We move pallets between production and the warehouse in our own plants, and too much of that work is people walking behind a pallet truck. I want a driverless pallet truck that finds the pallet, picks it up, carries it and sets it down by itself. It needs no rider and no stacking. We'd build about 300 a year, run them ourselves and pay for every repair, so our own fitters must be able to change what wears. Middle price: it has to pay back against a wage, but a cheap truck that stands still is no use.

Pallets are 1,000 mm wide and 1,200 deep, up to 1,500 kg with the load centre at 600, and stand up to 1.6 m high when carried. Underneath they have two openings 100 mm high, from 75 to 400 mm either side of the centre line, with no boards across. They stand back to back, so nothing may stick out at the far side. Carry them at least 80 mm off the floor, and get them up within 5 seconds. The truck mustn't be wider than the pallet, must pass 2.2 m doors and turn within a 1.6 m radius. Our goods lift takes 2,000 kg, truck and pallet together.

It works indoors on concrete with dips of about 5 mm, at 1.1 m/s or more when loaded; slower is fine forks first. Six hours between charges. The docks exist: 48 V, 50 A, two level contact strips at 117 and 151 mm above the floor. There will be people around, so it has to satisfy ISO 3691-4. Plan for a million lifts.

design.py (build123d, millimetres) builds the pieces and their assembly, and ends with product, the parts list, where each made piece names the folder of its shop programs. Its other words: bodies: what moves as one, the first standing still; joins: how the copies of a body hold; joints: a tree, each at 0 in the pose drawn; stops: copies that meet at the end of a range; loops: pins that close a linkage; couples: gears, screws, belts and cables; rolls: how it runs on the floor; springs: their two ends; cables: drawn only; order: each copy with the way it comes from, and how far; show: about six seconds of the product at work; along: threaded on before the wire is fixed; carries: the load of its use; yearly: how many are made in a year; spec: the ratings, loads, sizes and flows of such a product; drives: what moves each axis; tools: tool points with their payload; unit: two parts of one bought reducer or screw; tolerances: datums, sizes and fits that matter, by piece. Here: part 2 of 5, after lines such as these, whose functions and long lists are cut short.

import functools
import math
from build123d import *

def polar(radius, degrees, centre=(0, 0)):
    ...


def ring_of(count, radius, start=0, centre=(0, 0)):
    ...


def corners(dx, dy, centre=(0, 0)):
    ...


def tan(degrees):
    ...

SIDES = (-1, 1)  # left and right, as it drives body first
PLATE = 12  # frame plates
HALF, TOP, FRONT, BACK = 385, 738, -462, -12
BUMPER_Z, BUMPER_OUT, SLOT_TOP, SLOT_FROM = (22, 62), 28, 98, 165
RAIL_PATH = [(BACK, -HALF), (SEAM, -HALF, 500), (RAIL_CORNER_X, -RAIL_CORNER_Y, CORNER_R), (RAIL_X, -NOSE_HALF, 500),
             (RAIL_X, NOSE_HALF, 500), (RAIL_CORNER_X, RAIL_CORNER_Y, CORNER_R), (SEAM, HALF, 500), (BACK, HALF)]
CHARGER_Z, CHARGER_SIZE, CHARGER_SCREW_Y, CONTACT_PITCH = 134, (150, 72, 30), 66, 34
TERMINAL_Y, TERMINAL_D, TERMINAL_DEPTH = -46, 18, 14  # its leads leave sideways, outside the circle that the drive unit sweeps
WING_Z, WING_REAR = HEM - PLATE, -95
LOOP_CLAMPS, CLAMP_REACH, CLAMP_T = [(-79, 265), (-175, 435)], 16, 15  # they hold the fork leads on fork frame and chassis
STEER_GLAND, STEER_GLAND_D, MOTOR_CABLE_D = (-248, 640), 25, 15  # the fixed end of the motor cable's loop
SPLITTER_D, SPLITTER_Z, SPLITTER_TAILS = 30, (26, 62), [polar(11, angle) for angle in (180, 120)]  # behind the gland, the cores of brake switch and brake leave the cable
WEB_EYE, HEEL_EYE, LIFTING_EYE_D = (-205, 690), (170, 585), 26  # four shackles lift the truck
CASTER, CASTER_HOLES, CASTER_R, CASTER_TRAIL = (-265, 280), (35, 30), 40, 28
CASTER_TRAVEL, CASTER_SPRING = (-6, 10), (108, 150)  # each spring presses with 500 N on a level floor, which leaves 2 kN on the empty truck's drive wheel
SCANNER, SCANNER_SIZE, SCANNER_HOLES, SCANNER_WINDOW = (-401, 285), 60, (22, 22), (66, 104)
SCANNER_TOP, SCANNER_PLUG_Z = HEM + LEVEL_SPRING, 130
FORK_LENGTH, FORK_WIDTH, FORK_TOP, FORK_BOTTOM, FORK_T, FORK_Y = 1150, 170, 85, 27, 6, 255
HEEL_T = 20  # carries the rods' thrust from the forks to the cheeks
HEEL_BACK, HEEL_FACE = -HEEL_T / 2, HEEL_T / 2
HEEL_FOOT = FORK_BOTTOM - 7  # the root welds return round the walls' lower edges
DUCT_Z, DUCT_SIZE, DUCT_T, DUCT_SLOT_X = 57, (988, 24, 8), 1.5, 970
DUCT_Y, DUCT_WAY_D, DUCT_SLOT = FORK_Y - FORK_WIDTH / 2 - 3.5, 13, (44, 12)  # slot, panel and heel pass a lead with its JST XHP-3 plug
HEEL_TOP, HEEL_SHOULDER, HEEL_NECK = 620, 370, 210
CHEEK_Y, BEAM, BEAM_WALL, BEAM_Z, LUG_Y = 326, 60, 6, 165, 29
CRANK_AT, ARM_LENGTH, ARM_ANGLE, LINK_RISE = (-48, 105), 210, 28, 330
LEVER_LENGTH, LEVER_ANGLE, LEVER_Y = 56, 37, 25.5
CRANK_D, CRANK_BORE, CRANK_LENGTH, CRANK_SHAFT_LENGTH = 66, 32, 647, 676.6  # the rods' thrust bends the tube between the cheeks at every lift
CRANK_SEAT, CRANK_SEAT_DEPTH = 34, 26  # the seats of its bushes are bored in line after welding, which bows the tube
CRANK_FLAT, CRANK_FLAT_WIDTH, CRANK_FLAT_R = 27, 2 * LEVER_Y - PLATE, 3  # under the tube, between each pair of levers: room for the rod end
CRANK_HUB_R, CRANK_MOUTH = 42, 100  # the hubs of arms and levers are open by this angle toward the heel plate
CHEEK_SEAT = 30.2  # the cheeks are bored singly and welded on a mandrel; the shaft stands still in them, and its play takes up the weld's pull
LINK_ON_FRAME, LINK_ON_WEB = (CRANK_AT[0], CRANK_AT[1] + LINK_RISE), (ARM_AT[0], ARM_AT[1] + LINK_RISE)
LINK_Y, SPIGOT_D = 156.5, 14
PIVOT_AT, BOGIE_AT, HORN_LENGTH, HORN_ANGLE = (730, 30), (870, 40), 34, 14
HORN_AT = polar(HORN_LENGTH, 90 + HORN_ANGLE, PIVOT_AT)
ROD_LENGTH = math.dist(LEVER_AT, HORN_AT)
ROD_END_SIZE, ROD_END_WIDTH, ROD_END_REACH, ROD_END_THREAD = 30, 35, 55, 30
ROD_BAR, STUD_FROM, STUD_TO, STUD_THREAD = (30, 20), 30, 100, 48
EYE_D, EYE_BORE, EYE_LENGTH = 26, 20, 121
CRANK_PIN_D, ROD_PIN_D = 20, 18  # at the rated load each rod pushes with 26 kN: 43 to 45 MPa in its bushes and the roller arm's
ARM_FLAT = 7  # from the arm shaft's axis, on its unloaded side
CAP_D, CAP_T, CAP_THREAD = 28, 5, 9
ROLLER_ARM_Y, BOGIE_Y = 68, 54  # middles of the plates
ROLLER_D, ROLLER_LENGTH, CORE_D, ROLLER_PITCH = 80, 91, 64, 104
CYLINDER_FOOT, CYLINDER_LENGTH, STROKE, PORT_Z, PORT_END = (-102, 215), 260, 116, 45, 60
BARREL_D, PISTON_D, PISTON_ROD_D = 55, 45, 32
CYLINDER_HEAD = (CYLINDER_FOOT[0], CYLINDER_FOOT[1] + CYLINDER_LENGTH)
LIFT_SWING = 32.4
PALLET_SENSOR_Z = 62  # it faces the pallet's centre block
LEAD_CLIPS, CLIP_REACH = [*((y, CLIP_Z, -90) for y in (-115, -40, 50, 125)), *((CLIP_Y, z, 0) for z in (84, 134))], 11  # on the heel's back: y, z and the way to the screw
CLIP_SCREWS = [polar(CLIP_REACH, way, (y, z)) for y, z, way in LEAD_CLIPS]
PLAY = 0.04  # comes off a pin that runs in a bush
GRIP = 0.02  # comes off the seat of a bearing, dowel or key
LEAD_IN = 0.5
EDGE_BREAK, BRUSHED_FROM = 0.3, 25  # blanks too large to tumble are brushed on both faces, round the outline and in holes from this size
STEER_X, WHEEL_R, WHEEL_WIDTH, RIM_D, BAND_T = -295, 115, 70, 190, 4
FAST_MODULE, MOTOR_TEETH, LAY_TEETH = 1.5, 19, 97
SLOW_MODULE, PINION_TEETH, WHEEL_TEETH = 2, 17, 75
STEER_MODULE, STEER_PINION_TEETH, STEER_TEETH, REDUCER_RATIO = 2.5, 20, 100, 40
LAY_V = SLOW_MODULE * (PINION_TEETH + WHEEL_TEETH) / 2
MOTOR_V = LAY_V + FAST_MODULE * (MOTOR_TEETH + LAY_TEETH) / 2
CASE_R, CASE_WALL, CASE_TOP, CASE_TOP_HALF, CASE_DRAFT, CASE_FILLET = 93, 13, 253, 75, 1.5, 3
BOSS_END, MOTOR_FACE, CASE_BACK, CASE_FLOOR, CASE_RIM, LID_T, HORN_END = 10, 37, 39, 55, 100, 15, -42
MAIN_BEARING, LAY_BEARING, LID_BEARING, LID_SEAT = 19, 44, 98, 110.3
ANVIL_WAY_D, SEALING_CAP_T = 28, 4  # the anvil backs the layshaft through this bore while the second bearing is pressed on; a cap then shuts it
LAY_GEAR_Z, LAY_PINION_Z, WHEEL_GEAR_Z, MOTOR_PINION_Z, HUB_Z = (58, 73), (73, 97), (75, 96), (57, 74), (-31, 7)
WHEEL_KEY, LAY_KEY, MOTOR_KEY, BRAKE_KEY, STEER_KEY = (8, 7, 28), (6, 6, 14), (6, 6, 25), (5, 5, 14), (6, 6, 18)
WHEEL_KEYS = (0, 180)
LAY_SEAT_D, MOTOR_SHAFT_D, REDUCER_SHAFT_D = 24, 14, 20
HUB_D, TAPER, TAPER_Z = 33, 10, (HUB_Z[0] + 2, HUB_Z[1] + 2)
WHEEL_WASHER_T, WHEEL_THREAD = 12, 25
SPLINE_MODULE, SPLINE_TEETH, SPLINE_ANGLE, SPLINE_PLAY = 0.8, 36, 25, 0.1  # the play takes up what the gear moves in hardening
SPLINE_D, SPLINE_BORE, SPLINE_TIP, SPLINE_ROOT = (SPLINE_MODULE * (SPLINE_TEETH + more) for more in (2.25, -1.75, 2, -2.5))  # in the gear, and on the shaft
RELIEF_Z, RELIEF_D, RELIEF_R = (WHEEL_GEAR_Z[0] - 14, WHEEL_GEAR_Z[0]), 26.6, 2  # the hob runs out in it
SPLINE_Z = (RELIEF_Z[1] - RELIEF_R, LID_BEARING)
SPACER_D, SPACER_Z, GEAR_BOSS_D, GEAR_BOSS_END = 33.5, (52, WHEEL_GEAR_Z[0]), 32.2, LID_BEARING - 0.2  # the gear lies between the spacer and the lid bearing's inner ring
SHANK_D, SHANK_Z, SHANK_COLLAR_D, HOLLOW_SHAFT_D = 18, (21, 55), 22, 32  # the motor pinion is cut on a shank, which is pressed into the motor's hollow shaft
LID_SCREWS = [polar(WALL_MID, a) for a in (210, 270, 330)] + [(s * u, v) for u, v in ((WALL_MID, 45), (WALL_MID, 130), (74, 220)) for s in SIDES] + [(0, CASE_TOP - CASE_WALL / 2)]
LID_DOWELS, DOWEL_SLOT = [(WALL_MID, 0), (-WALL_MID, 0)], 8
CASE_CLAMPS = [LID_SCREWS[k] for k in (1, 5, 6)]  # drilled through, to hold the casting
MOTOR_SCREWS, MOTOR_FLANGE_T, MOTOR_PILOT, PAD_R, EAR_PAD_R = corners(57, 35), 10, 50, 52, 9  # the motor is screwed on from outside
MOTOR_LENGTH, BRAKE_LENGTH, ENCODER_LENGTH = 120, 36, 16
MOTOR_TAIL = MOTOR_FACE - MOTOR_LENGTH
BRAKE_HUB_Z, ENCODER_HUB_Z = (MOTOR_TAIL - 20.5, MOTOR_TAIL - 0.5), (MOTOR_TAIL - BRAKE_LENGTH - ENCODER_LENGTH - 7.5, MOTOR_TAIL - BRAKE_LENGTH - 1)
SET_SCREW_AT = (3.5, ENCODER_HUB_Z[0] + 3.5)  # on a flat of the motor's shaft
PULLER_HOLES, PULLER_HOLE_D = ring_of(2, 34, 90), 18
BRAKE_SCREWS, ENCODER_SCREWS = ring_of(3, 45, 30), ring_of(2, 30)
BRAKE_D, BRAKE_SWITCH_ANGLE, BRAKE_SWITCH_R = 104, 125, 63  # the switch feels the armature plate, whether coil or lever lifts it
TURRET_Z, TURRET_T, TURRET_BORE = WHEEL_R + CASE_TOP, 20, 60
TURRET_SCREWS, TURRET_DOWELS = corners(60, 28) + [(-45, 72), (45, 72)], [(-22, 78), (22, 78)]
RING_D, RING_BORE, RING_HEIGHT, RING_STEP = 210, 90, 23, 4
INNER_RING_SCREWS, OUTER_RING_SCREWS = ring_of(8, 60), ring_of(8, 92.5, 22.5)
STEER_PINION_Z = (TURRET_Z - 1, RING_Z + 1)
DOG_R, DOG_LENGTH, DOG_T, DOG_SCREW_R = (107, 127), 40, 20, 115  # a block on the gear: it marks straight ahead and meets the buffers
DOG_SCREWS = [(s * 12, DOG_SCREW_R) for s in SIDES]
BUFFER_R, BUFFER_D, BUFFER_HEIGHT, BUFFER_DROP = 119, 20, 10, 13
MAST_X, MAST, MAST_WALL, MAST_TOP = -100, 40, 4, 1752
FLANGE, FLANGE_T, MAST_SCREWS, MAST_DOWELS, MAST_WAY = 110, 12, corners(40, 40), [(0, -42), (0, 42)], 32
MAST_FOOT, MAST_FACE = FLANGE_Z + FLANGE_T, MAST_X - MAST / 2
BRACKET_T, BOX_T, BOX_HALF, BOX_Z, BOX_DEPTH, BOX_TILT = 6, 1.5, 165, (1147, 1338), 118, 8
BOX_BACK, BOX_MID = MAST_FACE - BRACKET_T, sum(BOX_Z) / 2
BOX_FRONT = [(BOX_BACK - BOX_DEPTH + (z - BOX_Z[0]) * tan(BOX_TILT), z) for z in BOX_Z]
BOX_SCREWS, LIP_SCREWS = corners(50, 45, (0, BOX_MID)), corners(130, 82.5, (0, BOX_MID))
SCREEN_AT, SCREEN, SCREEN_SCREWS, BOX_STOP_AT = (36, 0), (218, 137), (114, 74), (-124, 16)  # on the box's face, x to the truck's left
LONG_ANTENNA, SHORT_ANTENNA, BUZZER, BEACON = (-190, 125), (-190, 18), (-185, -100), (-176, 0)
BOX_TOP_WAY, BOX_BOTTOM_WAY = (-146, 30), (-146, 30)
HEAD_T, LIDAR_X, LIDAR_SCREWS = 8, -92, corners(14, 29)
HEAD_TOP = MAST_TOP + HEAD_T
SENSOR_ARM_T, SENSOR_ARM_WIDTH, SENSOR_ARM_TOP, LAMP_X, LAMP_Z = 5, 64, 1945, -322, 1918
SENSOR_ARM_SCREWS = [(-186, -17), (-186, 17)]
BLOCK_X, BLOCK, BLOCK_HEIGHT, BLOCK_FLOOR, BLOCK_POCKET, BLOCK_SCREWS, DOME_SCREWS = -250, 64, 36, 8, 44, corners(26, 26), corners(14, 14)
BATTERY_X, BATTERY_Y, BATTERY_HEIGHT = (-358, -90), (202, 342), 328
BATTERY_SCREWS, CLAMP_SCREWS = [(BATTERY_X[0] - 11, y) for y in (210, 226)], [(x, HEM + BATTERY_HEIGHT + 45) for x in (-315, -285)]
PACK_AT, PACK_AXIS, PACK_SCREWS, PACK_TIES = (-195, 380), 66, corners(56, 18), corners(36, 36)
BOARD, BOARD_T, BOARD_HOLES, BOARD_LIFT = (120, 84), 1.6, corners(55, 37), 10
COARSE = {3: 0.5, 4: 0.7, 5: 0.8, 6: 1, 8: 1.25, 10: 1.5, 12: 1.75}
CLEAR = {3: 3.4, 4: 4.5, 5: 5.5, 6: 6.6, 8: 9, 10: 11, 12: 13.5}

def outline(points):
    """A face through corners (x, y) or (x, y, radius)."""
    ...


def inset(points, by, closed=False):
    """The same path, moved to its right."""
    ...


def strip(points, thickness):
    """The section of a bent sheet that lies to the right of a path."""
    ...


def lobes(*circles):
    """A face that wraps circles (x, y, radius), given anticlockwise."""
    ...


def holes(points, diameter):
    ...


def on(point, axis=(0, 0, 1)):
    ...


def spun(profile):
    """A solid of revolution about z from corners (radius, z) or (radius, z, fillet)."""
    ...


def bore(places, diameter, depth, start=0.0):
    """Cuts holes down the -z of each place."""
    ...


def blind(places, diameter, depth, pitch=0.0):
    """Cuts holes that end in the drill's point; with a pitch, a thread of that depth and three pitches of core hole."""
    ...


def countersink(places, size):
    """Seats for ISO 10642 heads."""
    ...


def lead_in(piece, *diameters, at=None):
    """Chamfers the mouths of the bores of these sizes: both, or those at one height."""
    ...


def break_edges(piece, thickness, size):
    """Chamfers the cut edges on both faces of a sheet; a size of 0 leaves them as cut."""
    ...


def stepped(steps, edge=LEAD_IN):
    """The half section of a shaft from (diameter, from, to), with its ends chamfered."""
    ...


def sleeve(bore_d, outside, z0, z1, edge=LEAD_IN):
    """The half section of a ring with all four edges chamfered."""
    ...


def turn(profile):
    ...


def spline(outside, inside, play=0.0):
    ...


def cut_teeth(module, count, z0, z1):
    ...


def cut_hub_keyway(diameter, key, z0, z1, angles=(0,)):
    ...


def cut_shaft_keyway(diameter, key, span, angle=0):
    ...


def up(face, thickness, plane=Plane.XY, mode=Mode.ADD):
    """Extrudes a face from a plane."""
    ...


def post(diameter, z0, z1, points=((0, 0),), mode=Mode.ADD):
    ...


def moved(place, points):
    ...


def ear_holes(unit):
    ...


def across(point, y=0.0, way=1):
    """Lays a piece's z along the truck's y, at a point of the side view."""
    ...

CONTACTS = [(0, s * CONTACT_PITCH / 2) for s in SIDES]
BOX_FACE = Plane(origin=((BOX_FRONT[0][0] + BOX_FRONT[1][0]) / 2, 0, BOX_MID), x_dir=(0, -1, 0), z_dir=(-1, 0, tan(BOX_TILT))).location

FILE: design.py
def make_heel_plate(broken=EDGE_BREAK):
    edge = FORK_Y + FORK_WIDTH / 2 + 5
    rod_way = [(FORK_Y - 45, HEEL_FOOT, 3), (FORK_Y - 45, FORK_TOP - FORK_T, 8), (FORK_Y + 45, FORK_TOP - FORK_T, 8), (FORK_Y + 45, HEEL_FOOT, 3)]
    half = [*rod_way, (edge, HEEL_FOOT, 3), (edge, HEEL_SHOULDER, 20), (HEEL_NECK, HEEL_SHOULDER, 20), (HEEL_NECK, HEEL_TOP, 20)]
    with BuildPart() as plate:
        with BuildSketch():
            add(outline(half + [(-p[0], *p[1:]) for p in half[::-1]]))
            holes([(s * DUCT_Y, DUCT_Z) for s in SIDES], DUCT_WAY_D)
            holes([(0, PALLET_SENSOR_Z)], 12)
            holes([(s * HEEL_EYE[0], HEEL_EYE[1]) for s in SIDES], LIFTING_EYE_D)
        extrude(amount=HEEL_T)
        blind([on((y, z, 0), (0, 0, -1)) for y, z in CLIP_SCREWS], 4, 8, COARSE[4])
        break_edges(plate, HEEL_T, broken)
    return plate.part


def make_cheek():
    x, z = CRANK_AT
    with BuildPart() as cheek:
        with BuildSketch():
            add(outline([(HEEL_BACK, FORK_BOTTOM), (-40, FORK_BOTTOM, 10), (x - 38, z - 8, 40), (x - 30, BEAM_Z + BEAM + 8, 10), (HEEL_BACK, BEAM_Z + BEAM + 8)]))
            holes([CRANK_AT], CHEEK_SEAT)
            holes([(x + 10, 55), (x, BEAM_Z + BEAM / 2)], 10)  # clamping holes; the upper one vents the beam
        extrude(amount=PLATE)
    return cheek.part


def square_tube(size, wall, length):
    with BuildSketch() as section:
        RectangleRounded(size, size, 2 * wall)
        RectangleRounded(size - 2 * wall, size - 2 * wall, wall, mode=Mode.SUBTRACT)
    extrude(section.sketch, length)


def make_cross_beam():
    with BuildPart() as beam:
        square_tube(BEAM, BEAM_WALL, 2 * CHEEK_Y)
    return beam.part


def make_cylinder_rib():
    (x, z), foot = CYLINDER_HEAD, BEAM_Z + BEAM
    with BuildPart() as rib:
        with BuildSketch():
            add(outline([(HEEL_BACK, foot), (HEEL_BACK - BEAM, foot), (HEEL_BACK - BEAM, z - 70, 30), (x - 22, z - 18, 18), (x - 22, z + 24, 18), (HEEL_BACK, z + 24)]))
            holes([CYLINDER_HEAD], 20)
        extrude(amount=PLATE)
        lead_in(rib, 20)
    return rib.part


def make_link_rib():
    top, foot = LINK_ON_FRAME[1] + 24, BEAM_Z + BEAM
    with BuildPart() as rib:
        with BuildSketch():
            add(outline([(HEEL_BACK, foot), (HEEL_BACK - BEAM, foot), (HEEL_BACK - BEAM, top, 20), (HEEL_BACK, top)]))
            holes([LINK_ON_FRAME], SPIGOT_D)
            holes([(LOOP_CLAMPS[0][0] + CLAMP_REACH, LOOP_CLAMPS[0][1])], 4)
        extrude(amount=PLATE)
        lead_in(rib, SPIGOT_D)
    return rib.part


# Lift linkage

def make_crank_tube():
    end, seat = CRANK_LENGTH / 2, CRANK_SEAT / 2
    inside = [(seat + LEAD_IN, end), (seat, end - LEAD_IN), (seat, end - CRANK_SEAT_DEPTH), (CRANK_BORE / 2, end - CRANK_SEAT_DEPTH)]
    with BuildPart() as tube:
        turn([(CRANK_D / 2, -end), (CRANK_D / 2, end), *inside, *((r, -z) for r, z in inside[::-1])])
        with BuildSketch(Plane.YZ), Locations(*[(CRANK_FLAT, s * FORK_Y) for s in SIDES]):
            RectangleRounded(CRANK_D, CRANK_FLAT_WIDTH, CRANK_FLAT_R, align=(Align.MIN, Align.CENTER))
        extrude(amount=CRANK_D / 2, both=True, mode=Mode.SUBTRACT)
    return tube.part


def make_crank_shaft():
    end = CRANK_SHAFT_LENGTH / 2
    with BuildPart() as shaft:
        turn(stepped([(30 - PLAY, -end, end)], 0.4))
        blind([on((0, 0, s * end), (0, 0, s)) for s in SIDES], 10, 22, COARSE[10])
    return shaft.part


def crank_plate(length, radius, eye, angle):
    heelward = -angle - LIFT_SWING / 2  # at half lift
    with BuildPart() as plate:
        with BuildSketch():
            add(lobes((0, 0, CRANK_HUB_R), (-length, 0, radius)))
            holes([(0, 0)], CRANK_D + 0.4)
            add(outline([(0, 0), *(polar(2 * CRANK_HUB_R, heelward + s * CRANK_MOUTH / 2) for s in SIDES)]), mode=Mode.SUBTRACT)
            holes([(-length, 0)], eye)
        extrude(amount=PLATE)
        lead_in(plate, eye)
    return plate.part


def make_lift_arm():
    return crank_plate(ARM_LENGTH, 22, 23, -ARM_ANGLE)


def make_crank_lever():
    return crank_plate(LEVER_LENGTH, 17, CRANK_PIN_D, 90 - LEVER_ANGLE)


def make_guide_link():
    with BuildPart() as link:
        with BuildSketch():
            add(lobes((0, 0, 22), (-ARM_LENGTH, 0, 22)))
            holes([(0, 0), (-ARM_LENGTH, 0)], 23)
        extrude(amount=PLATE)
        lead_in(link, 23)
    return link.part


PIVOT_HEAD, PIVOT_THREAD = (27, -21.5, -15.5), (14, 32)  # its nut draws the shoulder onto the plate with 40 N m


def make_pivot_pin():
    (flats, top, under), spigot = PIVOT_HEAD, (SPIGOT_D - PLAY) / 2
    with BuildPart() as pin:
        turn([(0, under), (10 - PLAY / 2, under), (10 - PLAY / 2, -0.3), (9.7, 0), (spigot, 0), (spigot, 9.5), (spigot - 0.5, 10), (4.7, 10),
              (4.7, PIVOT_THREAD[0]), (6, PIVOT_THREAD[0]), (6, PIVOT_THREAD[1] - 1.2), (4.8, PIVOT_THREAD[1]), (0, PIVOT_THREAD[1])])
        with BuildSketch(Plane.XY.offset(top)):
            RegularPolygon(flats / 2, 6, major_radius=False)
        extrude(amount=under - top)
    return pin.part


RING_GROOVES = {18: (17, 1.3), 20: (19, 1.3)}  # DIN 471
CYLINDER_GRIP, CRANK_GRIP, ROLLER_ARM_GRIP, FORK_GRIP = LUG_Y + PLATE + 0.5, LEVER_Y + PLATE / 2 + 0.5, ROLLER_ARM_Y + PLATE / 2 + 0.3, FORK_WIDTH / 2 - FORK_T
ARM_SHAFT_END = FORK_WIDTH / 2 - 0.3


def clip_pin(diameter, grip, land):
    """A pin with a clip's groove at plus and minus grip."""
    (groove, width), d = RING_GROOVES[diameter], diameter - PLAY
    a, b = grip + width, grip + width + land
    with BuildPart() as pin:
        turn(stepped([(d, -b, -a), (groove, -a, -grip), (d, -grip, grip), (groove, grip, a), (d, a, b)]))
    return pin.part


def make_cylinder_pin():
    return clip_pin(20, CYLINDER_GRIP, 3)


def make_crank_pin():
    return clip_pin(CRANK_PIN_D, CRANK_GRIP, 3)


def make_rod_pin():
    return clip_pin(ROD_PIN_D, ROLLER_ARM_GRIP, 2.5)


def make_bogie_pin():
    return clip_pin(20, ROLLER_ARM_GRIP, 2.5)


def make_arm_shaft():  # it has no groove: a cap draws the shoulder of its flat against the fork's inner wall
    with BuildPart() as shaft:
        turn(stepped([(20 - PLAY, -ARM_SHAFT_END, ARM_SHAFT_END)]))
        with Locations((-ARM_FLAT, 0, FORK_GRIP)):
            Box(4, 20, 10, align=(Align.MAX, Align.CENTER, Align.MIN), mode=Mode.SUBTRACT)
        blind([Pos(0, 0, ARM_SHAFT_END)], 6, CAP_THREAD, COARSE[6])
    return shaft.part


CAP_PROFILE = [(0, 0), (CAP_D / 2, 0), (CAP_D / 2, 1), (CAP_D / 2 - 6, CAP_T), (0, CAP_T)]


def make_shaft_cap():
    with BuildPart() as cap:
        turn(CAP_PROFILE)
        post(CLEAR[6], 0, CAP_T, mode=Mode.SUBTRACT)
        countersink([Pos(0, 0, CAP_T)], 6)
    return cap.part


def make_end_washer():
    with BuildPart() as washer:
        turn(sleeve(CLEAR[10], 50, 0, 6))
    return washer.part


def rod_end_outline():
    r = ROD_END_SIZE / 2
    return outline([(-r, -r, r), (ROD_END_REACH, -r), (ROD_END_REACH, r), (-r, r, r)])


def make_rod_end():
    with BuildPart() as end:
        with BuildSketch():
            add(rod_end_outline())
            holes([(0, 0)], 23)
        extrude(amount=ROD_END_WIDTH / 2, both=True)
        blind([on((ROD_END_REACH, 0, 0), (1, 0, 0))], 20, ROD_END_THREAD, 1.5)
        lead_in(end, 23)
    return end.part


def make_rod_stud():
    with BuildPart() as stud:
        turn(stepped([(20, STUD_FROM, STUD_FROM + STUD_THREAD), (17.7, STUD_FROM + STUD_THREAD, STUD_FROM + STUD_THREAD + 4), (20, STUD_FROM + STUD_THREAD + 4, STUD_TO)], 1.2))
    return stud.part


def make_rod_bar():
    with BuildPart() as bar:
        with BuildSketch(Plane.YZ.offset(STUD_TO)):
            Rectangle(*ROD_BAR)
        extrude(amount=ROD_LENGTH - EYE_D / 2 - STUD_TO)
    return bar.part


def tube(outside, inside, length):
    with BuildPart() as piece:
        with BuildSketch():
            Circle(outside / 2)
            holes([(0, 0)], inside)
        extrude(amount=length / 2, both=True)
    return piece.part


def make_rod_eye():
    return tube(EYE_D, EYE_BORE, EYE_LENGTH)


def make_rod_gusset():
    with BuildPart() as gusset:
        up(outline([(0, 0), (0, 38), (-10, 38), (-90, 8), (-90, 0)]), PLATE, Plane.XY.offset(-PLATE / 2))
    return gusset.part


def make_roller_arm():
    with BuildPart() as arm:
        with BuildSketch():
            add(lobes((*PIVOT_AT, 18), (*BOGIE_AT, 19), (*HORN_AT, 13)))
            holes([PIVOT_AT], 23)
            holes([BOGIE_AT], 20)
            holes([HORN_AT], ROD_PIN_D)
        extrude(amount=PLATE)
        lead_in(arm, ROD_PIN_D, 20, 23)
    return arm.part


ARM_TUBE = (30, 23, 2 * ROLLER_ARM_Y - PLATE)


def make_arm_tube():
    return tube(*ARM_TUBE)


BOGIE_HALF_HEIGHT = 19


def make_bogie_plate():
    axles = [(s * ROLLER_PITCH / 2, 0) for s in SIDES]
    with BuildPart() as plate:
        with BuildSketch():
            RectangleRounded(ROLLER_PITCH + 2 * BOGIE_HALF_HEIGHT, 2 * BOGIE_HALF_HEIGHT, 14)
            holes(axles, 20)
            holes([(0, 0)], 23)
        extrude(amount=PLATE)
        bore([on((x, BOGIE_HALF_HEIGHT, PLATE / 2), (0, 1, 0)) for x, y in axles], 5, 2 * BOGIE_HALF_HEIGHT)
        lead_in(plate, 20, 23)
    return plate.part


def make_roller_axle():
    end = BOGIE_Y + PLATE / 2
    with BuildPart() as axle:
        turn(stepped([(20 - PLAY, -end, end)]))
        bore([on((0, 10, s * BOGIE_Y), (0, 1, 0)) for s in SIDES], 5, 20)
    return axle.part


# Drive unit

def case_path(top):
    return [(-CASE_R, -CASE_R, CASE_R), (-CASE_R, 150, 200), (-CASE_TOP_HALF, top), (CASE_TOP_HALF, top), (CASE_R, 150, 200), (CASE_R, -CASE_R, CASE_R)]


def drafted(path, start, z0, z1, mode=Mode.ADD):
    """A lump that narrows from z0 toward z1; it lies 'start' inside the path at z0."""
    sections = [Pos(0, 0, z) * outline(inset(path, start + abs(z - z0) * tan(CASE_DRAFT), closed=True)) for z in (z0, z1)]
    add(Solid.make_loft([face.outer_wire() for face in sections], ruled=True), mode=mode)


def round_path(r, v=0):
    return [(-r, v - r, r), (-r, v + r, r), (r, v + r, r), (r, v - r, r)]


def case_core(stock, prints=0):
    """The room for the gears and the two cored bores, with core prints of that length."""
    room = [(*p[:2], 28) if len(p) == 2 else p for p in case_path(CASE_TOP)]
    with BuildPart() as core:
        drafted(room, CASE_WALL - stock * tan(CASE_DRAFT), CASE_RIM + stock, CASE_FLOOR)
        fillet(core.edges().group_by(Axis.Z)[0], CASE_FILLET)
        drafted(round_path(29), 0, CASE_FLOOR, BOSS_END - prints)
        drafted(round_path(22.5, MOTOR_V), 0, CASE_FLOOR, MOTOR_FACE - stock - prints)
        if prints:
            drafted(room, CASE_WALL - stock * tan(CASE_DRAFT), CASE_RIM + stock, CASE_RIM + stock + prints)
    return core.part


def case_body(stock):
    """The gear case's outside as poured, with so much stock on its rim and motor pad. Its top always has stock."""
    with BuildPart() as case:
        drafted(case_path(CASE_TOP + 5.5), -stock * tan(CASE_DRAFT), CASE_RIM + stock, CASE_BACK)
        drafted(round_path(48), 0, CASE_BACK, BOSS_END)
        fillet([e for e in case.edges() if abs(e.center().Z - CASE_BACK) < 0.01 and math.hypot(e.center().X, e.center().Y) < 50], CASE_FILLET)
        drafted(round_path(PAD_R, MOTOR_V), 0, CASE_BACK, MOTOR_FACE - stock)
        for u, v in MOTOR_SCREWS:
            drafted([(x + u, y, r) for x, y, r in round_path(EAR_PAD_R, MOTOR_V + v)], 0, CASE_BACK, MOTOR_FACE - stock)
        for s in SIDES:  # the two horns that carry the steering gear over the motor
            drafted([(s * 59 - 14, CASE_TOP - 24, 5), (s * 59 - 14, CASE_TOP + 3.8), (s * 59 + 14, CASE_TOP + 3.8), (s * 59 + 14, CASE_TOP - 24, 5)], 0, CASE_BACK, HORN_END)
    return case.part


def case_top(points):
    return [on((-x, CASE_TOP, y), (0, 1, 0)) for x, y in points]


def make_gear_case():
    with BuildPart() as case:
        add(case_body(0))
        add(case_core(0), mode=Mode.SUBTRACT)
        split(bisect_by=Plane.XZ.offset(-CASE_TOP), keep=Keep.TOP)
        post(62, BOSS_END, MAIN_BEARING, mode=Mode.SUBTRACT)  # lip seal
        post(72 - GRIP, MAIN_BEARING, CASE_FLOOR, mode=Mode.SUBTRACT)  # 6207
        post(42 - GRIP, LAY_BEARING, CASE_FLOOR, [(0, LAY_V)], Mode.SUBTRACT)  # 6004
        post(36, LAY_BEARING - 1, CASE_FLOOR, [(0, LAY_V)], Mode.SUBTRACT)
        post(ANVIL_WAY_D, CASE_BACK, CASE_FLOOR, [(0, LAY_V)], Mode.SUBTRACT)
        post(MOTOR_PILOT, MOTOR_FACE, CASE_FLOOR, [(0, MOTOR_V)], Mode.SUBTRACT)
        post(6, MOTOR_FACE, CASE_FLOOR, moved(Pos(0, MOTOR_V), MOTOR_SCREWS), Mode.SUBTRACT)
        post(6 - COARSE[6], CASE_BACK, CASE_RIM, CASE_CLAMPS, Mode.SUBTRACT)
        blind([Pos(u, v, CASE_RIM) for u, v in LID_SCREWS], 6, 13, COARSE[6])
        blind([Pos(u, v, CASE_RIM) for u, v in LID_DOWELS], 6 - GRIP / 2, 11)
        bore(case_top(TURRET_SCREWS), 10, 26)
        bore(case_top(TURRET_DOWELS), 8 - GRIP, 26)
        lead_in(case, 72 - GRIP, 42 - GRIP, at=CASE_FLOOR)
        lead_in(case, 62, at=BOSS_END)
        lead_in(case, ANVIL_WAY_D, at=CASE_BACK)
        lead_in(case, MOTOR_PILOT, at=MOTOR_FACE)
    return case.part


LID_SEATS = [((0, 0), 47), ((0, LAY_V), 42)]  # 6005 and 6004


def lid_outline():
    return outline([(*p[:2], 4) if len(p) == 2 else p for p in case_path(CASE_TOP - 0.5)])


def make_case_lid():
    with BuildPart() as lid:
        up(lid_outline(), LID_T, Plane.XY.offset(CASE_RIM))
        break_edges(lid, LID_T, EDGE_BREAK)
        for centre, diameter in LID_SEATS:
            post(diameter, CASE_RIM, LID_SEAT, [centre], Mode.SUBTRACT)
            post(diameter - 6, CASE_RIM, LID_SEAT + 1, [centre], Mode.SUBTRACT)
        post(CLEAR[6], CASE_RIM, CASE_RIM + LID_T, LID_SCREWS, Mode.SUBTRACT)
        blind([on((*LID_DOWELS[0], CASE_RIM), (0, 0, -1))], 6 + GRIP, 11)
        with BuildSketch(Plane.XY.offset(CASE_RIM)), Locations(LID_DOWELS[1]):  # a slot, so that both dowels go in
            SlotOverall(DOWEL_SLOT, 6 + GRIP)
        extrude(amount=11, mode=Mode.SUBTRACT)
        countersink([Pos(u, v, CASE_RIM + LID_T) for u, v in LID_SCREWS], 6)
        lead_in(lid, *(diameter for centre, diameter in LID_SEATS), at=CASE_RIM)
    return lid.part


def taper_d(z):
    return HUB_D + (z - sum(TAPER_Z) / 2) / TAPER


TIGHT, BEARING_FIT = 0.03, 0.01  # on the shafts: of the hubs that are keyed and pressed on cold, and of an inner ring
WHEEL_SHAFT = [(taper_d(TAPER_Z[1]), TAPER_Z[1], MAIN_BEARING - 1), (35 + BEARING_FIT, MAIN_BEARING - 1, MAIN_BEARING + 17), (43, MAIN_BEARING + 17, SPACER_Z[0]),
               (SPLINE_D - 0.1, SPACER_Z[0], SPLINE_Z[0]), (SPLINE_TIP, *SPLINE_Z), (25 + BEARING_FIT, LID_BEARING, LID_BEARING + 12)]
MOTOR_PINION = [(SHANK_D + GRIP, *SHANK_Z), (SHANK_COLLAR_D, SHANK_Z[1], MOTOR_PINION_Z[0]), (FAST_MODULE * (MOTOR_TEETH + 2), *MOTOR_PINION_Z)]
LAYSHAFT = [(20 + BEARING_FIT, LAY_BEARING, LAY_BEARING + 12), (LAY_SEAT_D + TIGHT, LAY_BEARING + 12, LAY_PINION_Z[0]), (SLOW_MODULE * (PINION_TEETH + 2), *LAY_PINION_Z),
            (26, LAY_PINION_Z[1], LID_BEARING), (20 + BEARING_FIT, LID_BEARING, LID_BEARING + 12)]


def tapered(steps):
    """The half section of the wheel shaft: the taper runs up to the first of its steps."""
    (end, top), big = TAPER_Z, steps[0][0] / 2
    small = big - (top - end - LEAD_IN) / TAPER / 2
    return [(0, end), (small - LEAD_IN, end), (small, end + LEAD_IN), (big, top), *stepped(steps)[3:]]


def make_wheel_shaft():
    with BuildPart() as shaft:
        turn(tapered(WHEEL_SHAFT))
        for angle in WHEEL_KEYS:
            cut_shaft_keyway(HUB_D, WHEEL_KEY, TAPER_Z, angle)
        add(spun([(SPLINE_D, RELIEF_Z[0]), (SPLINE_D, RELIEF_Z[1]), *((RELIEF_D / 2, z, RELIEF_R) for z in RELIEF_Z[::-1])]), mode=Mode.SUBTRACT)
        with BuildSketch(Plane.XY.offset(SPLINE_Z[0])):
            Circle(SPLINE_D / 2 + 1)
            add(spline(SPLINE_TIP, SPLINE_ROOT, SPLINE_PLAY), mode=Mode.SUBTRACT)
        extrude(amount=SPLINE_Z[1] - SPLINE_Z[0], mode=Mode.SUBTRACT)
        blind([on((0, 0, TAPER_Z[0]), (0, 0, -1))], 12, WHEEL_THREAD, COARSE[12])
    return shaft.part


def make_gear_spacer():
    with BuildPart() as spacer:
        turn(sleeve(SPLINE_D, SPACER_D, *SPACER_Z, 0.4))
    return spacer.part


def make_wheel_washer():
    with BuildPart() as washer:
        turn(sleeve(CLEAR[12], 50, 0, WHEEL_WASHER_T))
    return washer.part


def make_layshaft():
    with BuildPart() as shaft:
        turn(stepped(LAYSHAFT))
        cut_teeth(SLOW_MODULE, PINION_TEETH, *LAY_PINION_Z)
        cut_shaft_keyway(LAY_SEAT_D, LAY_KEY, (LAY_GEAR_Z[0] - 2, LAY_GEAR_Z[1]))
    return shaft.part


def spur_gear(module, count, bore_d, key, span):
    with BuildPart() as gear:
        turn(sleeve(bore_d, module * (count + 2), *span))
        cut_teeth(module, count, *span)
        cut_hub_keyway(bore_d, key, *span)
    return gear.part


def wheel_gear_section():
    (low, high), r, boss_r = WHEEL_GEAR_Z, SPLINE_BORE / 2, GEAR_BOSS_D / 2
    return [*sleeve(SPLINE_BORE, SLOW_MODULE * (WHEEL_TEETH + 2), low, high)[:6], (boss_r + GEAR_BOSS_END - high, high), (boss_r, GEAR_BOSS_END), (r + LEAD_IN, GEAR_BOSS_END), (r, GEAR_BOSS_END - LEAD_IN)]


def make_wheel_gear():
    with BuildPart() as gear:
        turn(wheel_gear_section())
        cut_teeth(SLOW_MODULE, WHEEL_TEETH, *WHEEL_GEAR_Z)
        up(spline(SPLINE_D, SPLINE_BORE), GEAR_BOSS_END - WHEEL_GEAR_Z[0], Plane.XY.offset(WHEEL_GEAR_Z[0]), Mode.SUBTRACT)
        post(PULLER_HOLE_D, *WHEEL_GEAR_Z, PULLER_HOLES, Mode.SUBTRACT)
    return gear.part


def make_lay_gear():
    return spur_gear(FAST_MODULE, LAY_TEETH, LAY_SEAT_D, LAY_KEY, LAY_GEAR_Z)


def make_motor_pinion():
    with BuildPart() as pinion:
        turn(stepped(MOTOR_PINION))
        cut_teeth(FAST_MODULE, MOTOR_TEETH, *MOTOR_PINION_Z)
        cut_shaft_keyway(SHANK_D, MOTOR_KEY, SHANK_Z)
    return pinion.part


def make_steering_pinion():
    return spur_gear(STEER_MODULE, STEER_PINION_TEETH, REDUCER_SHAFT_D - TIGHT, STEER_KEY, STEER_PINION_Z)


def make_steering_gear():
    tip, pilot = STEER_MODULE * (STEER_TEETH / 2 + 1), RING_BORE / 2 - PLAY / 2
    with BuildPart() as gear:
        turn([(TURRET_BORE / 2, 1), (TURRET_BORE / 2 + 1, 0), (tip, 0), (tip, TURRET_T), (pilot, TURRET_T), (pilot, TURRET_T + 4), (pilot - 1, TURRET_T + 5),
              (TURRET_BORE / 2 + 1, TURRET_T + 5), (TURRET_BORE / 2, TURRET_T + 4)])
        cut_teeth(STEER_MODULE, STEER_TEETH, 0, TURRET_T)
        post(CLEAR[10], 0, TURRET_T, TURRET_SCREWS, Mode.SUBTRACT)
        countersink([Pos(x, y, TURRET_T) for x, y in TURRET_SCREWS], 10)
        post(8, 0, TURRET_T, INNER_RING_SCREWS, Mode.SUBTRACT)
        post(8 + TIGHT, 0, TURRET_T, TURRET_DOWELS, Mode.SUBTRACT)
        post(6, 0, TURRET_T, DOG_SCREWS, Mode.SUBTRACT)
    return gear.part

def make_stop_dog():
    with BuildPart() as dog:
        with BuildSketch():
            with Locations((0, sum(DOG_R) / 2)):
                Rectangle(DOG_LENGTH, DOG_R[1] - DOG_R[0])
            holes(DOG_SCREWS, CLEAR[6])
        extrude(amount=DOG_T)
        countersink([Pos(x, y, DOG_T) for x, y in DOG_SCREWS], 6)
    return dog.part


def make_stop_lug():
    half = BUFFER_D / 2
    with BuildPart() as lug:
        with BuildSketch():
            add(outline([(-half, BUFFER_DROP), (-half, -half, 3), (half, -half, 3), (half, BUFFER_DROP)]))
            holes([(0, 0)], 6)
        extrude(amount=-PLATE)
    return lug.part


def make_wheel_centre():
    end, rim, dish = WHEEL_WIDTH / 2, RIM_D / 2, RIM_D / 2 - 12
    small, big = ((taper_d(z) - TIGHT) / 2 for z in (HUB_Z[0] + 0.5, HUB_Z[1] - 0.5))
    with BuildPart() as centre:
        turn([(small, HUB_Z[0] + 0.5), (small + 0.5, HUB_Z[0]), (dish, HUB_Z[0]), (dish, -end), (rim - 1, -end), (rim, 1 - end), (rim, end - 1), (rim - 1, end),
              (dish, end), (dish, HUB_Z[1]), (big + 0.5, HUB_Z[1]), (big, HUB_Z[1] - 0.5)])
        cut_hub_keyway(HUB_D, WHEEL_KEY, *HUB_Z, WHEEL_KEYS)
        post(24, *HUB_Z, ring_of(6, 58), Mode.SUBTRACT)
    return centre.part


# Mast

def make_mast():
    with BuildPart() as mast:
        square_tube(MAST, MAST_WALL, MAST_TOP - MAST_FOOT)
        bore([on((-MAST / 2, 0, BOX_MID - MAST_FOOT), (-1, 0, 0))], 22, MAST_WALL + 1)
    return mast.part


def make_mast_flange():
    with BuildPart() as flange:
        with BuildSketch():
            RectangleRounded(FLANGE, FLANGE, 10)
            holes(MAST_SCREWS, CLEAR[10])
            holes(MAST_DOWELS, 8 + TIGHT)
            holes([(0, 0)], MAST_WAY)
        extrude(amount=FLANGE_T)
        lead_in(flange, 8 + TIGHT, at=0)
    return flange.part


def make_head_plate():
    with BuildPart() as plate:
        with BuildSketch():
            add(outline([(-203, -34, 8), (-130, -44, 8), (-42, -44, 12), (-42, 44, 12), (-130, 44, 8), (-203, 34, 8)]))
            holes([(LIDAR_X - 2, 0)], 18)
            holes(moved(Pos(LIDAR_X, 0), LIDAR_SCREWS), CLEAR[4])
            holes(SENSOR_ARM_SCREWS, CLEAR[6])
        extrude(amount=HEAD_T)
    return plate.part


def make_box_bracket():
    with BuildPart() as bracket:
        with BuildSketch():
            with Locations((0, BOX_MID)):
                RectangleRounded(130, 120, 8)
            holes(BOX_SCREWS, 6)
            holes([(0, BOX_MID)], 24)
        extrude(amount=BRACKET_T)
    return bracket.part


def make_box_back(broken=EDGE_BREAK):
    (low_x, low), (high_x, high) = BOX_FRONT
    with BuildPart() as back:
        up(strip([(low_x, BOX_HALF), (BOX_BACK, BOX_HALF, 2 * BOX_T), (BOX_BACK, -BOX_HALF, 2 * BOX_T), (low_x, -BOX_HALF)], BOX_T), high - low, Plane.XY.offset(low))
        up(outline([(BOX_BACK, low), (low_x, low, 3), (high_x, high, 3), (BOX_BACK, high)]), 2 * BOX_HALF, Plane.XZ.offset(-BOX_HALF), Mode.INTERSECT)
        for points, diameter in ((BOX_SCREWS, CLEAR[6]), (LIP_SCREWS, 5), ([(0, BOX_MID)], 26)):
            bore([on((BOX_BACK, y, z), (1, 0, 0)) for y, z in points], diameter, BOX_T)
        break_edges(back, BOX_T, broken)
    return back.part


def make_box_front(broken=EDGE_BREAK):
    (low, high), rear, half, r = BOX_Z, BOX_BACK - BOX_T, BOX_HALF - 2 * BOX_T - 0.2, 2 * BOX_T
    with BuildPart() as front:
        up(strip([(rear, low + 22), (rear, low, r), (*BOX_FRONT[0], r), (*BOX_FRONT[1], r), (rear, high, r), (rear, high - 22)], BOX_T), 2 * half, Plane.XZ.offset(-half))
        with BuildSketch(Plane(BOX_FACE)), Locations(SCREEN_AT):
            RectangleRounded(*SCREEN, 2)
        extrude(amount=-BOX_T, mode=Mode.SUBTRACT)
        bore([BOX_FACE * Pos(*p) for p in corners(*SCREEN_SCREWS, SCREEN_AT)], CLEAR[4], BOX_T)
        bore([BOX_FACE * Pos(*BOX_STOP_AT)], 22.5, BOX_T)
        bore([on((rear, y, z), (1, 0, 0)) for y, z in LIP_SCREWS], 5.4, BOX_T)
        for points, diameter, z in (([LONG_ANTENNA, SHORT_ANTENNA], 12.5, low), ([BUZZER], 22.5, low), ([BOX_BOTTOM_WAY], 16, low), ([BEACON], 12.5, high - BOX_T), ([BOX_TOP_WAY], 16, high - BOX_T)):
            post(diameter, z, z + BOX_T, points, Mode.SUBTRACT)
        break_edges(front, BOX_T, broken)
    return front.part


def make_sensor_arm():
    path = [(LAMP_X, LAMP_Z - 18), (LAMP_X, SENSOR_ARM_TOP, 13), (-200, SENSOR_ARM_TOP, 25), (-150, 1865, 25), (-150, HEAD_TOP, 13), (-200, HEAD_TOP)]
    with BuildPart() as arm:
        up(strip(path, SENSOR_ARM_T), SENSOR_ARM_WIDTH, Plane.XZ.offset(-SENSOR_ARM_WIDTH / 2))
        post(8.7, HEAD_TOP, HEAD_TOP + SENSOR_ARM_T, SENSOR_ARM_SCREWS, Mode.SUBTRACT)
        post(CLEAR[4], SENSOR_ARM_TOP - SENSOR_ARM_T, SENSOR_ARM_TOP, moved(Pos(BLOCK_X, 0), BLOCK_SCREWS), Mode.SUBTRACT)
        bore([on((LAMP_X, 0, LAMP_Z), (-1, 0, 0))], 12.5, SENSOR_ARM_T)
    return arm.part


def make_sensor_block():
    with BuildPart() as block:
        with BuildSketch():
            RectangleRounded(BLOCK, BLOCK, 6)
        extrude(amount=BLOCK_HEIGHT)
        with BuildSketch(Plane.XY.offset(BLOCK_FLOOR)):
            RectangleRounded(BLOCK_POCKET, BLOCK_POCKET, 7.5)
        extrude(amount=BLOCK_HEIGHT, mode=Mode.SUBTRACT)
        post(CLEAR[4], 0, BLOCK_FLOOR, DOME_SCREWS, Mode.SUBTRACT)
        blind([Pos(x, y, BLOCK_HEIGHT) for x, y in BLOCK_SCREWS], 4, 10, COARSE[4])
    return block.part


# Standard parts

HEADS = {3: (5.5, 2.5), 4: (7, 3), 5: (8.5, 4), 6: (10, 5), 8: (13, 6), 10: (16, 8), 12: (18, 10)}  # ISO 4762: head, key
BUTTONS = {4: (7.6, 2.2, 2.5), 6: (10.5, 3.3, 4)}  # ISO 7380: head, height, key


def hexagon(flats, z0, z1, mode=Mode.ADD):
    with BuildSketch(Plane.XY.offset(z0)) as sketch:
        RegularPolygon(flats / 2, 6, major_radius=False)
    extrude(sketch.sketch, z1 - z0, mode=mode)


def block(length, width, z0, z1, radius, centre=(0, 0), mode=Mode.ADD):
    with BuildSketch(Plane.XY.offset(z0)) as sketch, Locations(centre):
        RectangleRounded(length, width, radius)
    extrude(sketch.sketch, z1 - z0, mode=mode)


def boss(place, diameter, height):
    add(place * Solid.make_cylinder(diameter / 2, height))


@functools.cache
def screw(kind, d, length):
    shank = [(0, -length), (d / 2 - 0.5, -length), (d / 2, 0.5 - length)]
    if kind == "cap":
        (head, key), top = HEADS[d], d
        profile = [*shank, (d / 2, 0), (head / 2, 0), (head / 2, 0.9 * d), (head / 2 - 0.1 * d, d), (0, d)]
    elif kind == "button":
        head, top, key = BUTTONS[d]
        profile = [*shank, (d / 2, 0), (head / 2, 0), (head / 2, 0.15 * top), (0.42 * head, 0.55 * top), (0.28 * head, top), (0, top)]
    else:
        top, key = 0, HEADS[d][1] * 0.75
        profile = [*shank, (d / 2, -0.62 * d), (1.12 * d, 0), (0, 0)]
    with BuildPart() as piece:
        turn(profile)
        hexagon(key, top - 0.4 * d, top, Mode.SUBTRACT)
    return piece.part


@functools.cache
def nut(d, flats, height, collar=0):
    with BuildPart() as piece:
        hexagon(flats, 0, height)
        if collar:
            post(0.93 * flats, height, height + collar)
        post(d, 0, height + collar, mode=Mode.SUBTRACT)
    return piece.part


@functools.cache
def lathed(*profile):
    with BuildPart() as piece:
        turn(list(profile))
    return piece.part


def washer(inside, outside, thickness):
    return lathed((inside / 2, 0), (outside / 2, 0), (outside / 2, thickness), (inside / 2, thickness))


def dowel(d, length):
    return lathed(*stepped([(d, 0, length)], 0.6))


def bush(inside, outside, length, flange, thickness):
    """A wrapped bronze bush with a PTFE lining, sold 0.06 over its seat; its flange stands on z = 0."""
    outside += 0.06
    return lathed((inside / 2, thickness - length), (outside / 2, thickness - length), (outside / 2, 0), (flange / 2, 0), (flange / 2, thickness), (inside / 2, thickness))


def inner_ring(inside, outside, width):
    return washer(inside, inside + 0.32 * (outside - inside), width)


def outer_ring(inside, outside, width):
    return washer(inside + 0.32 * (outside - inside) + 0.6, outside, width)


def clinch_nut(d, shank, outside, height):
    return lathed((d / 2, -0.9), (shank / 2, -0.9), (shank / 2, 0), (outside / 2, 0), (outside / 2, height), (d / 2, height))


def grommet(sheet, hole=16):
    r = hole / 2
    return lathed((r - 2, -sheet - 2), (r, -sheet - 2), (r + 1.5, -sheet), (r, -sheet), (r, 0), (r + 3, 0), (r + 3, 2), (r - 2, 2))


def make_sealing_cap():
    r = ANVIL_WAY_D / 2
    return lathed((0, 0), (r, 0), (r, SEALING_CAP_T - LEAD_IN), (r - LEAD_IN, SEALING_CAP_T), (r - 1.5, SEALING_CAP_T), (r - 1.5, 1.5), (0, 1.5))


def make_cable_clamp():
    with BuildPart() as clamp:
        block(CLAMP_REACH + 12, 12, 0, CLAMP_T, 3, (CLAMP_REACH / 2, 0))
        block(3.2, 20, 2.9, 12.3, 1, mode=Mode.SUBTRACT)
        post(CLEAR[4], 0, CLAMP_T, [(CLAMP_REACH, 0)], Mode.SUBTRACT)
    return clamp.part


def make_lead_clip():
    with BuildPart() as saddle:
        block(CLIP_REACH + 13, 10, 0, 5, 2, ((CLIP_REACH - 3) / 2, 0))
        block(9.6, 20, 0, 3.1, 1, mode=Mode.SUBTRACT)
        post(CLEAR[4], 0, 5, [(CLIP_REACH, 0)], Mode.SUBTRACT)
    return saddle.part


def make_cable_gland():
    with BuildPart() as gland:
        turn([(0, -PLATE), (STEER_GLAND_D / 2, -PLATE), (STEER_GLAND_D / 2, 0), (14, 0), (14, 26, 5), (0, 26)])
        hexagon(30, 0, 6)
        hexagon(30, 10, 20)
        post(MOTOR_CABLE_D + 0.2, -PLATE, 26, mode=Mode.SUBTRACT)
    return gland.part


def make_cable_splitter():
    low, high = SPLITTER_Z
    with BuildPart() as boot:
        turn([(MOTOR_CABLE_D / 2, low), (11, low), (SPLITTER_D / 2, low + 14), (SPLITTER_D / 2, high, 1), (MOTOR_CABLE_D / 2, high)])
    return boot.part


def make_set_screw():
    with BuildPart() as piece:
        turn(stepped([(4, -4, 0)], 0.45))
        hexagon(2, -2, 0, Mode.SUBTRACT)
    return piece.part


@functools.cache
def clip(inside, outside, thickness, gap):
    with BuildPart() as piece:
        with BuildSketch():
            Circle(outside / 2)
            holes([(0, 0)], inside)
            Rectangle(outside, gap, align=(Align.MIN, Align.CENTER), mode=Mode.SUBTRACT)
        extrude(amount=thickness)
    return piece.part


@functools.cache
def parallel_key(size):
    with BuildPart() as piece:
        with BuildSketch():
            SlotOverall(size[2], size[0])
        extrude(amount=size[1])
    return piece.part


def make_standoff():
    with BuildPart() as piece:
        hexagon(5.5, 0, BOARD_LIFT)
        post(3, -4, 0)
        post(3, BOARD_LIFT - 6, BOARD_LIFT, mode=Mode.SUBTRACT)
    return piece.part


# Bought units

SOCKET = 6  # how far a socket stands out


def cased(unit):
    length, width, height, sockets = unit
    with BuildPart() as case:
        block(length, width, 0, 4, 3)
        block(length - 24, width, 4, height, 3)
        post(11, height, height + SOCKET, sockets)
        post(CLEAR[4], 0, 4, ear_holes(unit), Mode.SUBTRACT)
    return case.part


def make_contact_edge():
    with BuildPart() as edge:
        up(strip(RAIL_PATH, -BUMPER_OUT), BUMPER_Z[1] - BUMPER_Z[0], Plane.XY.offset(BUMPER_Z[0]))
        rims = [e for e in edge.edges() if e.bounding_box().size.Z < 1 and e.center().X < BACK - 1]
        chamber = strip(inset(RAIL_PATH, -BUMPER_OUT / 2), BUMPER_OUT)
        fillet([e for e in rims if not chamber.is_inside((e.center().X, e.center().Y, 0))], 13)
    return edge.part


def make_charge_block():
    width, height, depth = CHARGER_SIZE
    with BuildPart() as body:
        block(width, height, 0, depth, 4)
        chamfer(body.edges().group_by(Axis.Z)[-1], 3)
        for x, y in CONTACTS:
            block(100, 10, depth - 4, depth, 2, (x, y), Mode.SUBTRACT)
            post(TERMINAL_D, -TERMINAL_DEPTH, 0, [(-TERMINAL_Y, y)])  # a terminal in its insulating boot
        post(CLEAR[5], 0, depth, [(s * CHARGER_SCREW_Y, 0) for s in SIDES], Mode.SUBTRACT)
        post(10, 15, depth, [(s * CHARGER_SCREW_Y, 0) for s in SIDES], Mode.SUBTRACT)
    return body.part


def make_charge_contact():
    with BuildPart() as bar:
        block(100, 10, CHARGER_SIZE[2] - 4, CHARGER_SIZE[2] + 1, 2)
    return bar.part


def make_caster_plate():
    low, high = CASTER_SPRING
    with BuildPart() as plate:
        block(92, 82, high, WING_Z, 8)
        post(40, low + CASTER_TRAVEL[1], high)
        post(22.1, low, WING_Z, mode=Mode.SUBTRACT)
        hexagon(26.2, high - 10 + CASTER_TRAVEL[0], WING_Z, Mode.SUBTRACT)
        post(8, high, WING_Z, corners(*CASTER_HOLES), Mode.SUBTRACT)
    return plate.part


def make_caster_slider():
    low, high = CASTER_SPRING
    with BuildPart() as slider:
        turn([(12, 94.1), (30, 94.1), (30, low), (11, low), (11, high - 10), (0, high - 10), (0, 105), (22, 105), (22, 98), (12, 98)])  # with the swivel's bearing
        hexagon(26, high - 10, high - 2)
    return slider.part


def make_caster_fork():
    with BuildPart() as fork_piece:
        up(outline([(-28, 94), (28, 94), (CASTER_TRAIL + 16, CASTER_R - 14, 12), (CASTER_TRAIL - 16, CASTER_R - 14, 12)]), 48, Plane.XZ.offset(-24))
        block(160, 37, 0, 86, 1, mode=Mode.SUBTRACT)
        post(23.9, 94, 99)
        post(43.9, 98.1, 104.95)
        boss(across((CASTER_TRAIL, CASTER_R), -27), 12, 54)
    return fork_piece.part


def make_roller_core():
    end, seat = ROLLER_LENGTH / 2, (47 - GRIP) / 2  # for 6204
    inside = [(seat + 0.5, end), (seat, end - 0.5), (seat, end - 14), (20, end - 14)]
    with BuildPart() as core:
        turn([(CORE_D / 2, -end), (CORE_D / 2, end), *inside, *((r, -z) for r, z in inside[::-1])])
    return core.part


def make_roller_tread():
    end = ROLLER_LENGTH / 2 - 0.5
    with BuildPart() as tread:
        turn([(CORE_D / 2, -end), (ROLLER_D / 2, -end, 2), (ROLLER_D / 2, end, 2), (CORE_D / 2, end)])
    return tread.part


def make_scanner():
    with BuildPart() as body:
        block(SCANNER_SIZE, SCANNER_SIZE, SCANNER_WINDOW[1], SCANNER_TOP, 8)
        boss(on((0, -SCANNER_SIZE / 2, SCANNER_PLUG_Z), (0, -1, 0)), 11, SOCKET)
        post(5, SCANNER_TOP - 12, SCANNER_TOP, corners(*SCANNER_HOLES), Mode.SUBTRACT)
    return body.part


def make_cylinder_barrel():
    floor = PORT_Z + 7
    with BuildPart() as barrel:
        post(BARREL_D, 16, 225)
        boss(across((0, 0), 0.5 - LUG_Y), 36, 2 * LUG_Y - 1)
        boss(on((0, -20, PORT_Z), (0, -1, 0)), 18, 18)
        with BuildSketch(Plane.XZ.offset(38)) as valve, Locations((0, PORT_Z)):  # the hose-burst valve, screwed into the port
            RegularPolygon(9.5, 6, major_radius=False)
        extrude(valve.sketch, PORT_END - 38)
        bore([across((0, 0), LUG_Y)], 20, 2 * LUG_Y)
        post(PISTON_D, floor, floor + 36 + STROKE, mode=Mode.SUBTRACT)
        post(PISTON_ROD_D, floor, 225, mode=Mode.SUBTRACT)
    return barrel.part


def make_cylinder_rod():
    floor = PORT_Z + 7
    with BuildPart() as rod:
        post(PISTON_D - 0.1, floor, floor + 36)
        post(PISTON_ROD_D - 0.1, floor, CYLINDER_LENGTH - 10)
        boss(across((0, CYLINDER_LENGTH), 0.5 - LUG_Y), 36, 2 * LUG_Y - 1)
        bore([across((0, CYLINDER_LENGTH), LUG_Y)], 20, 2 * LUG_Y)
    return rod.part


def make_pump_block():
    with BuildPart() as body:
        block(90, 108, -30, 30, 3, (0, -62))
        up(Face.make_rect(130, 60), 8, Plane.XZ)
        bore([on((x, -8, z), (0, -1, 0)) for x, z in PACK_SCREWS], CLEAR[8], 8)
        boss(on((0, -116, 0), (0, -1, 0)), 32, 36)  # lowering valve
        boss(on((45, -PACK_AXIS - 20, 0), (1, 0, 0)), 18, 14)  # pressure port
        boss(on((-45, -PACK_AXIS - 20, 0), (-1, 0, 0)), 20, 16)  # relief valve
        boss(on((-45, 14 - PACK_AXIS, 0), (-1, 0, 0)), 20, 12)  # flow regulator, in line with the lowering valve
        post(6, -30, 30, moved(Pos(0, -PACK_AXIS), PACK_TIES), Mode.SUBTRACT)
    return body.part


def flanged_can(top, radius):
    block(90, 90, 30, 36, 8)
    turn([(0, 30), (43, 30), (43, top, radius), (0, top)])
    post(CLEAR[6], 30, 36, PACK_TIES, Mode.SUBTRACT)


def make_pump_motor():
    with BuildPart() as motor:
        flanged_can(195, 8)
        post(10, 195, 195 + SOCKET, [(-18, 0), (18, 0)])
    return motor.part


def make_oil_tank():
    with BuildPart() as tank:
        flanged_can(170, 14)
    return tank.part


def make_battery():
    (x0, x1), (y0, y1) = BATTERY_X, BATTERY_Y
    with BuildPart() as battery:
        block(x1 - x0, y1 - y0, 0, BATTERY_HEIGHT, 12, ((x0 + x1) / 2, (y0 + y1) / 2))
        block(40, 32, 0, 6, 3, (x0, y0 + 16))
        post(CLEAR[6], 0, 6, BATTERY_SCREWS, Mode.SUBTRACT)
        block(50, 30, BATTERY_HEIGHT, BATTERY_HEIGHT + 14, 4, (x1 - 45, y0 + 50))  # keyed plug
        up(strip([(-250, BATTERY_HEIGHT), (-250, BATTERY_HEIGHT + 40, 14), (-150, BATTERY_HEIGHT + 40, 14), (-150, BATTERY_HEIGHT)], 8), 16, Plane.XZ.offset(-y0 - 95))
    return battery.part


def make_traction_motor():
    tail, (u, v), nose = MOTOR_TAIL, MOTOR_SCREWS[-1], HOLLOW_SHAFT_D / 2 + 0.05
    with BuildPart() as motor:
        block(2 * u + 16, 2 * v + 16, MOTOR_FACE - MOTOR_FLANGE_T, MOTOR_FACE, 8)
        post(80, tail, MOTOR_FACE, mode=Mode.SUBTRACT)
        turn([(nose, MOTOR_FACE + 3), (MOTOR_PILOT / 2 - 0.02, MOTOR_FACE + 3), (MOTOR_PILOT / 2 - 0.02, MOTOR_FACE), (57, MOTOR_FACE), (60, MOTOR_FACE - 3), (60, tail + 3), (57, tail),
              (9.05, tail), (9.05, tail + 22), (36, tail + 22), (36, MOTOR_FACE - 22), (nose, MOTOR_FACE - 22)])
        boss(on((0, 55, 0), (0, 1, 0)), 22, 15)  # its cable leaves on the steering axis
        post(CLEAR[6], MOTOR_FACE - MOTOR_FLANGE_T, MOTOR_FACE, MOTOR_SCREWS, Mode.SUBTRACT)
        post(6, tail, tail + 12, BRAKE_SCREWS, Mode.SUBTRACT)
    return motor.part


def make_traction_rotor():
    tail = MOTOR_TAIL
    with BuildPart() as rotor:
        turn(stepped([(8, ENCODER_HUB_Z[0], tail - 24), (MOTOR_SHAFT_D, tail - 24, BRAKE_HUB_Z[1]), (18, BRAKE_HUB_Z[1], tail + 22.1), (71, tail + 22.1, MOTOR_FACE - 22.1),
                      (HOLLOW_SHAFT_D, MOTOR_FACE - 22.1, SHANK_Z[1])]))
        post(SHANK_D, SHANK_Z[0] - 2, SHANK_Z[1], mode=Mode.SUBTRACT)
        lead_in(rotor, SHANK_D, at=SHANK_Z[1])
        cut_hub_keyway(SHANK_D, MOTOR_KEY, *SHANK_Z)
        cut_shaft_keyway(MOTOR_SHAFT_D, BRAKE_KEY, BRAKE_HUB_Z)
        with Locations((SET_SCREW_AT[0], 0, SET_SCREW_AT[1])):
            Box(2, 8, 8, align=(Align.MIN, Align.CENTER, Align.CENTER), mode=Mode.SUBTRACT)
    return rotor.part


def make_brake():
    with BuildPart() as brake:
        turn([(13.1, 0), (BRAKE_D / 2, 0), (BRAKE_D / 2, BRAKE_LENGTH), (13.1, BRAKE_LENGTH), (13.1, 12), (39, 12), (39, 4), (13.1, 4)])
        boss(on((0, 48, 24), (0, 1, 0)), 10, 8)
        up(strip([(-54, 6), (-54, -54, 50), (54, -54, 50), (54, 6)], 4), 12, Plane.XY.offset(16))  # the hand release's yoke; it is drawn fixed
        for s in SIDES:
            boss(on((s * 50, 0, 22), (s, 0, 0)), 8, 10)
        boss(on((0, -56, 22), (0, -1, 0)), 8, 30)
        boss(on((0, -84, 22), (0, -1, 0)), 18, 26)
        post(CLEAR[6], 0, BRAKE_LENGTH, BRAKE_SCREWS, Mode.SUBTRACT)
        post(4, BRAKE_LENGTH - 9, BRAKE_LENGTH, ENCODER_SCREWS, Mode.SUBTRACT)
    return brake.part


def make_brake_switch():
    with BuildPart() as switch:
        block(16, 14, 7, 29, 2, (BRAKE_SWITCH_R - 8, 0))
        boss(on((BRAKE_SWITCH_R, 0, BRAKE_LENGTH / 2), (1, 0, 0)), 6, SOCKET)
        post(BRAKE_D, 0, BRAKE_LENGTH, mode=Mode.SUBTRACT)
    return switch.part


def make_brake_disc():
    low, high = BRAKE_HUB_Z
    with BuildPart() as disc:
        post(26, low, high)
        post(76, MOTOR_TAIL - 11.9, MOTOR_TAIL - 4.1)
        post(MOTOR_SHAFT_D - TIGHT, low, high, mode=Mode.SUBTRACT)
        cut_hub_keyway(MOTOR_SHAFT_D, BRAKE_KEY, low, high)
    return disc.part


def make_encoder():
    with BuildPart() as encoder:
        block(70, 20, 0, 4, 5)
        post(46, 0, ENCODER_LENGTH)
        boss(on((0, 20, ENCODER_LENGTH / 2), (0, 1, 0)), 10, 8)
        post(14.2, 0, ENCODER_LENGTH, mode=Mode.SUBTRACT)
        post(CLEAR[4], 0, 4, ENCODER_SCREWS, Mode.SUBTRACT)
    return encoder.part


def make_encoder_hub():
    low, high = ENCODER_HUB_Z
    with BuildPart() as hub:
        post(14, low, high)
        post(18, low, low + 7)
        post(8 + GRIP, low, high, mode=Mode.SUBTRACT)
        bore([on((9, 0, SET_SCREW_AT[1]), (1, 0, 0))], 4, 9)
    return hub.part


def slewing_ring(profile, points, diameter):
    with BuildPart() as ring:
        turn(profile)
        post(diameter, 0, RING_HEIGHT + RING_STEP, points, Mode.SUBTRACT)
    return ring.part


def make_slewing_inner():
    return slewing_ring([(RING_BORE / 2, 0), (74, 0), (74, 10), (78, 14), (74, 18), (74, RING_HEIGHT), (RING_BORE / 2, RING_HEIGHT)], INNER_RING_SCREWS, CLEAR[8])


def make_slewing_outer():
    top, rim = RING_STEP + RING_HEIGHT, RING_D / 2 - 0.02
    return slewing_ring([(74.1, RING_STEP), (rim, RING_STEP), (rim, top - 0.6), (rim - 0.6, top), (74.1, top), (74.1, 18), (78.1, 14), (74.1, 10)], OUTER_RING_SCREWS, 8)
